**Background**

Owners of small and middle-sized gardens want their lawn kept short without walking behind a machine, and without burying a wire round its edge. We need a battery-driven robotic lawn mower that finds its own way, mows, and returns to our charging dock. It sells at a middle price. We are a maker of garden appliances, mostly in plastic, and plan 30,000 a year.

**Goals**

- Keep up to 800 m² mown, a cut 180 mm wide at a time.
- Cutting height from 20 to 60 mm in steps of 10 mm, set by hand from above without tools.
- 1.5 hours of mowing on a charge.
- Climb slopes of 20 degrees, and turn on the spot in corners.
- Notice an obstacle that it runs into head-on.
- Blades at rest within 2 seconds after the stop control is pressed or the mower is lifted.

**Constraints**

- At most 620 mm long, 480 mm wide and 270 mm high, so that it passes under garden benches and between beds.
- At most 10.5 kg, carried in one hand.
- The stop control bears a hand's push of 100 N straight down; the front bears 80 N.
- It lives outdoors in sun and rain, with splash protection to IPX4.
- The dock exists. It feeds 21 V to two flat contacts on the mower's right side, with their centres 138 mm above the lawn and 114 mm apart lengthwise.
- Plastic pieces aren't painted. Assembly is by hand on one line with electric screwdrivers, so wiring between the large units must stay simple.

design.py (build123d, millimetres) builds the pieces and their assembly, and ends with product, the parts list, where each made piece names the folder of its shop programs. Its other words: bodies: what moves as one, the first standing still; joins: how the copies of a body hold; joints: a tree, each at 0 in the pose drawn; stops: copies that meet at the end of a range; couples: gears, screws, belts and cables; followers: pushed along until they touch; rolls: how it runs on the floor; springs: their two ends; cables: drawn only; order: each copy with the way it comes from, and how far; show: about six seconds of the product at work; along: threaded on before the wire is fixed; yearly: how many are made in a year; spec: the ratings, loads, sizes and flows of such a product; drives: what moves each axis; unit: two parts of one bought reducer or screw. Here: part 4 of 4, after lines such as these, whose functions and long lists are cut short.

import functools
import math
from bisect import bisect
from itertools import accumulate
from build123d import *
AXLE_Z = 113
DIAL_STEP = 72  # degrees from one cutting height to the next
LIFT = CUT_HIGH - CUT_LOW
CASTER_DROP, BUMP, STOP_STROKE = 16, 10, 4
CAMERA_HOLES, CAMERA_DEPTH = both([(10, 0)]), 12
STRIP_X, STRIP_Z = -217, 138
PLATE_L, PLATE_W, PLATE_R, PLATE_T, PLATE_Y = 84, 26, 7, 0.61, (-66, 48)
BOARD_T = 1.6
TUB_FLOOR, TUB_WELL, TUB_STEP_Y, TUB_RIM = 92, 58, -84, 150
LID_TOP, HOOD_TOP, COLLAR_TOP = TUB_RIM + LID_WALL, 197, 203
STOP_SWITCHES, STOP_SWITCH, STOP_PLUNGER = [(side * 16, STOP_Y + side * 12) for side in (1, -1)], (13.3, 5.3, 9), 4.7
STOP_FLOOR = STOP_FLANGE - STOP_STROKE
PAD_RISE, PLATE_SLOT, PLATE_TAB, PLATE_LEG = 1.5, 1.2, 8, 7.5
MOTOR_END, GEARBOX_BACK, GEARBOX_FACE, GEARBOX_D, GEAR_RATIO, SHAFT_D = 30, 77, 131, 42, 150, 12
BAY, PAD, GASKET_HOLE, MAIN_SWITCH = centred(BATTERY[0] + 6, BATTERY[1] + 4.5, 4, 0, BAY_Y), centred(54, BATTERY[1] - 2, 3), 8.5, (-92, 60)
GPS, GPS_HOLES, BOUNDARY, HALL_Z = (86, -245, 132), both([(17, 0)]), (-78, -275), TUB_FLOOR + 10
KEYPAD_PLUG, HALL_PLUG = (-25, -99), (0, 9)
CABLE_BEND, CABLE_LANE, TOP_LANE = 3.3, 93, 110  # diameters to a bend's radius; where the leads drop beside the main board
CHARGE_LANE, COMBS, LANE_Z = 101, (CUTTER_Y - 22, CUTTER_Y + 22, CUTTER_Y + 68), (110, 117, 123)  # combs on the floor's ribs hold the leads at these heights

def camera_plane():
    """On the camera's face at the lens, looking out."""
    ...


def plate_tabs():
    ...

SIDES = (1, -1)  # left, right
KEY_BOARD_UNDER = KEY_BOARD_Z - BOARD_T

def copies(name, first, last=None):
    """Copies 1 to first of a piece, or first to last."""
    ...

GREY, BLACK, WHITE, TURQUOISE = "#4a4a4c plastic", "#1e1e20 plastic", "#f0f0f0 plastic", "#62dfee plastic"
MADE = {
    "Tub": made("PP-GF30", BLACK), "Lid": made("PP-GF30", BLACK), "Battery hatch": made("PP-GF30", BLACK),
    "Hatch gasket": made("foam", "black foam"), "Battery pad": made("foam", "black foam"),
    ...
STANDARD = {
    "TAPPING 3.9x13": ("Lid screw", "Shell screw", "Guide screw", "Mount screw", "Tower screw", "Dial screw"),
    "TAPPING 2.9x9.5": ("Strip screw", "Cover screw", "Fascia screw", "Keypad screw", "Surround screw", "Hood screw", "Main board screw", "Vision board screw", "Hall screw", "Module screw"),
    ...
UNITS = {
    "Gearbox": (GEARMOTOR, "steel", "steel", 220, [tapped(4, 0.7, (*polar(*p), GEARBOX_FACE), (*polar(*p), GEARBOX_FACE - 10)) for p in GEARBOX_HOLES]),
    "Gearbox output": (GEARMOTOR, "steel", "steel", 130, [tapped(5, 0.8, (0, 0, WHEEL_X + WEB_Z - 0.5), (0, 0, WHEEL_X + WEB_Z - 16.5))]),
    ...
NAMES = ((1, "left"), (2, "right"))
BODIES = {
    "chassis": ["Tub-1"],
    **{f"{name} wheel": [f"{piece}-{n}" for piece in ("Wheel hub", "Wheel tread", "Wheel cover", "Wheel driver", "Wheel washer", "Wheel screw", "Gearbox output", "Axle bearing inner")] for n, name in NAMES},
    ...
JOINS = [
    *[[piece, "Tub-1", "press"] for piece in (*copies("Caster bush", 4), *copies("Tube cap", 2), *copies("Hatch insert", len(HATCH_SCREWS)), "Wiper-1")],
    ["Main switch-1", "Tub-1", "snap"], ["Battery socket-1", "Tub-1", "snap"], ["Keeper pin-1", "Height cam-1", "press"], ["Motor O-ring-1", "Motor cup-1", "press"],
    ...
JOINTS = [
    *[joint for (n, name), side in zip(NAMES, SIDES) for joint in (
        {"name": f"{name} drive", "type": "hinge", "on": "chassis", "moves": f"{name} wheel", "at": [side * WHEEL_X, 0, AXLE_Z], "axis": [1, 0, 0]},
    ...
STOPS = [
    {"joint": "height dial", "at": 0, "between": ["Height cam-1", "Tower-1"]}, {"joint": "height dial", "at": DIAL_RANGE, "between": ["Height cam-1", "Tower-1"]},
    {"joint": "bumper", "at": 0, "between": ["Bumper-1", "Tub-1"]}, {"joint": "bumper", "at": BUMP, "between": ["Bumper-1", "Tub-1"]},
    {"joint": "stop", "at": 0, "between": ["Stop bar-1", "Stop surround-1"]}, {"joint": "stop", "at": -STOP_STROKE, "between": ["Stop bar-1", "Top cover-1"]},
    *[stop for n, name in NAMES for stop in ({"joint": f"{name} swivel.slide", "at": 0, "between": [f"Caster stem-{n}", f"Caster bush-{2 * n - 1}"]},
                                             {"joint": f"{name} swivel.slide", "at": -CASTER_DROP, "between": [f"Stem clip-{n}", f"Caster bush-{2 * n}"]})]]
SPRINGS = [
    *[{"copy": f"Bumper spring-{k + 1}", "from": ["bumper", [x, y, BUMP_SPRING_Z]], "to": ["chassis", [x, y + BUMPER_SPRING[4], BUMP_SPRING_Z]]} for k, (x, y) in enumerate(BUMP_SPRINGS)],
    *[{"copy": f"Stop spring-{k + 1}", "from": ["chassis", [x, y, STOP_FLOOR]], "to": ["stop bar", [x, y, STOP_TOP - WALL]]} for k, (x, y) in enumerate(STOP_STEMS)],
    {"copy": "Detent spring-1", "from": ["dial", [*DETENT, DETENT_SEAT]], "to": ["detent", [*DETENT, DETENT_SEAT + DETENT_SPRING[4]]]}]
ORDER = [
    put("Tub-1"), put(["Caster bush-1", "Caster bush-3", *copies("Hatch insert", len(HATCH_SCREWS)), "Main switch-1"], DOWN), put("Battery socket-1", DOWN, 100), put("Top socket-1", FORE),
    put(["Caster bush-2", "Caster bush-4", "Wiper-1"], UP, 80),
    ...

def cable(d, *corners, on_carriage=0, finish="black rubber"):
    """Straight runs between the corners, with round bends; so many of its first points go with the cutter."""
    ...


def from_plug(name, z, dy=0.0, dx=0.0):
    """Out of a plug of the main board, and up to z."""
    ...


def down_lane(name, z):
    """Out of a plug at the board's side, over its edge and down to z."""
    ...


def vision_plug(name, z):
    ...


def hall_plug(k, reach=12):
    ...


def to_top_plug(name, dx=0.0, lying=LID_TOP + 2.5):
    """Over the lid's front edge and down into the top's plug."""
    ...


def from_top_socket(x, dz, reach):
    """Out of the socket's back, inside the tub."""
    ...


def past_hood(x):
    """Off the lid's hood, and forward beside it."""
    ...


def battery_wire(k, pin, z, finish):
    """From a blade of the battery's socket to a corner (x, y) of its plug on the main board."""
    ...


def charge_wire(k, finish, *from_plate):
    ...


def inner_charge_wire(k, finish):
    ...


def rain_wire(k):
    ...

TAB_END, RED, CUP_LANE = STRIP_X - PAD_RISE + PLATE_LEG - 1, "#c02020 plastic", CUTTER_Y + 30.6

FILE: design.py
CABLES = [
    *[cable(5, *from_plug(f"{name} drive", 177), (side * 52, -129, 177), (side * (MOTOR_END + 3.5), -129, AXLE_Z), (side * (MOTOR_END + 3.5), 1.5 - GEARBOX_D / 2, AXLE_Z)) for (_, name), side in zip(NAMES, SIDES)],
    # The cutter's lead swings about a point below the middle of its 40 mm stroke
    cable(4, (0, CUP_LANE, 118), (0, CUP_LANE, 154), (0, -121, 154), (92, -106, 154 - 0.7 * LIFT), (92, -106, 166), (20, -104, 166), *from_plug("cutter", 168)[::-1], on_carriage=5),
    battery_wire(0, (-1, -1), 176, RED), battery_wire(1, (-1, 1), 168, WHITE), battery_wire(2, (1, -1), 176, "black rubber"),  # plus, thermistor, minus
    *[cable(2.2, *from_plug("switch", 168, 0, -2 * way), (MAIN_SWITCH[0], MAIN_SWITCH[1] - 3.5 * way, 168), (MAIN_SWITCH[0], MAIN_SWITCH[1] - 3.5 * way, TUB_WELL + 17), finish=RED) for way in (1, -1)],
    charge_wire(0, "black rubber", (TAB_END, plate_tabs()[1] - PLATE_T / 2, STRIP_Z + 1), (TAB_END, -112, STRIP_Z + 1)),
    charge_wire(1, RED, (TAB_END, plate_tabs()[3], STRIP_Z - PLATE_TAB / 2), (TAB_END, -2, STRIP_Z - 6.8), (TAB_END, -110, STRIP_Z - 6.8)),
    inner_charge_wire(0, "black rubber"), inner_charge_wire(1, RED), rain_wire(0), rain_wire(1),
    cable(3, *[(KEYPAD_PLUG[0], KEYPAD_PLUG[1] + y, KEY_BOARD_UNDER - 2.1) for y in (3, 16)], (-82, -83, HOOD_TOP + 3), *past_hood(-82), *to_top_plug("keypad")),
    *[cable(2.4, (x, y, STOP_FLOOR), (x, y, HOOD_TOP + 3), (2.5 * x, y + 8 * side, HOOD_TOP + 3), (lane, y + 8 * side, HOOD_TOP + 3), *past_hood(lane), *to_top_plug(f"{name} stop"))
      for (_, name), side, (x, y), lane in zip(NAMES, SIDES, STOP_SWITCHES, (82, -86))],
    cable(4, *from_top_socket(10, -3, 12), (55, -306, LANE_Z[2] - 2), (TOP_LANE, -302, LANE_Z[2] - 2), (TOP_LANE, -70, LANE_Z[2] - 2), (TOP_LANE, -36, 140), (CABLE_LANE, 34, 140), (CABLE_LANE, 34, 168),
          *from_plug("top", 168)[::-1]),
    cable(2.6, *down_lane("vision", LANE_Z[0]), (-CABLE_LANE, -225, LANE_Z[0]), (-70, -242, LANE_Z[0]), (-52, -262, 133), *vision_plug("main", 133)),
    cable(2.6, *down_lane("boundary", LANE_Z[1]), (-CABLE_LANE, -235, LANE_Z[1]), (*BOUNDARY, LANE_Z[1] + 1), (*BOUNDARY, HALL_Z + BOARD_T + 4)),
    *[cable(2.6, *down_lane(f"{name} lift", LANE_Z[2]), (side * CABLE_LANE, -285, LANE_Z[2]), *hall_plug(n - 1, 5)) for (n, name), side in zip(NAMES, SIDES)],
    cable(2.6, *down_lane("bump", LANE_Z[0]), (CABLE_LANE, -262, LANE_Z[0]), (55, -288, HALL_Z + 3.7), *hall_plug(2, 24)),
    cable(3, *[camera_plane().from_local_coords((0, 0, -CAMERA_DEPTH - z)) for z in (1.2, 10)], (0, -352, 196), (0, -346, 162), (40, -318, 161), (100, -312, 161), (100, -345, LID_TOP + 2.5),
          *to_top_plug("camera")),
    cable(3, *from_top_socket(0, 3, 10), (0, -335, 134), *vision_plug("camera", 134)),
    cable(2.6, *vision_plug("gps", GPS[2] + 2.8)[::-1], (GPS[0] - 8, GPS[1] - 32, GPS[2] + 2.8), (GPS[0] - 8, GPS[1] - 12.5, GPS[2] + 2.8))]

product = {
    "name": "Yardcare Plus robotic lawn mower",
    "yearly": 30000,
    "pieces": {
        **{name: {"folder": name.lower().replace(" ", "_"), **words} for name, words in MADE.items()},
        **{name: {"bought": standard} for standard, names in STANDARD.items() for name in names},
        **{name: {"bought": title, "material": material, "finish": finish, "grams": grams, **({"threads": threads} if threads else {})} for name, (title, material, finish, grams, threads) in UNITS.items()}},
    "bodies": BODIES, "joins": JOINS, "joints": JOINTS, "stops": STOPS, "springs": SPRINGS, "cables": CABLES, "order": ORDER,
    "couples": [{"follows": f"{name} rotor", "drive": f"{name} drive", "ratio": GEAR_RATIO, "between": [f"Drive rotor-{n}", f"Gearbox output-{n}"], "unit": True} for n, name in NAMES],
    "followers": [{"joint": "cutter lift", "between": ["Follower pin-1", "Height cam-1"], "toward": -1}, {"joint": "detent", "between": ["Detent ball-1", "Tower-1"], "toward": 1},
                  *[{"joint": f"{name} stop switch", "between": [f"Stop plunger-{n}", "Stop bar-1"], "toward": 1} for n, name in NAMES]],
    # Each drive motor gives 0.045 N m at 3,900 rpm, and three planetary stages pass 70% of it: 0.3 m/s, with 2.6 N m needed to speed up on a slope of 20 degrees
    "drives": [*[{"joint": f"{name} drive", "by": [f"Drive motor-{n}", f"Drive rotor-{n}"], "rated": 4.5, "peak": 9, "speed": 156} for n, name in NAMES],
               {"joint": "cutter", "by": ["Cutter motor-1", "Cutter rotor-1"], "rated": 0.11, "peak": 0.2, "speed": 18000}],
    "rolls": {"along": [0, -1, 0], "wheels": [*[[f"{name} drive", f"Wheel tread-{n}"] for n, name in NAMES], *[[f"{name} caster roll", *copies("Caster shell", 2 * n - 1, 2 * n)] for n, name in NAMES]]},
    "show": [{"move": {"height dial": 3 * DIAL_STEP}, "seconds": 1.2}, {"move": {"roll": 600, "cutter": 3600}, "seconds": 2.5, "steady": True}, {"move": {"bumper": BUMP}, "seconds": 0.3},
             {"move": {"roll": 400, "bumper": 0, "cutter": 5040, "left swivel.turn": 180, "right swivel.turn": 180}, "seconds": 1.2},
             {"move": {"stop": -STOP_STROKE}, "seconds": 0.3}, {"move": {"stop": 0, "height dial": 0}, "seconds": 1}],
    "spec": {"grams": 9340, "size": [560, 430, 245], "volts": 18, "watts": 35, "ip": 44, "run_hours": 1.5,
             "work": [{"drive": "height dial", "by": "hand", "out": "cutter lift", "travel": LIFT, "newtons": 12}],
             "loads": [{"on": "Stop bar-1", "newtons": 100, "way": [0, 0, -1]}, {"on": "Bumper-1", "newtons": 80, "way": [0, 1, 0]}]},
}
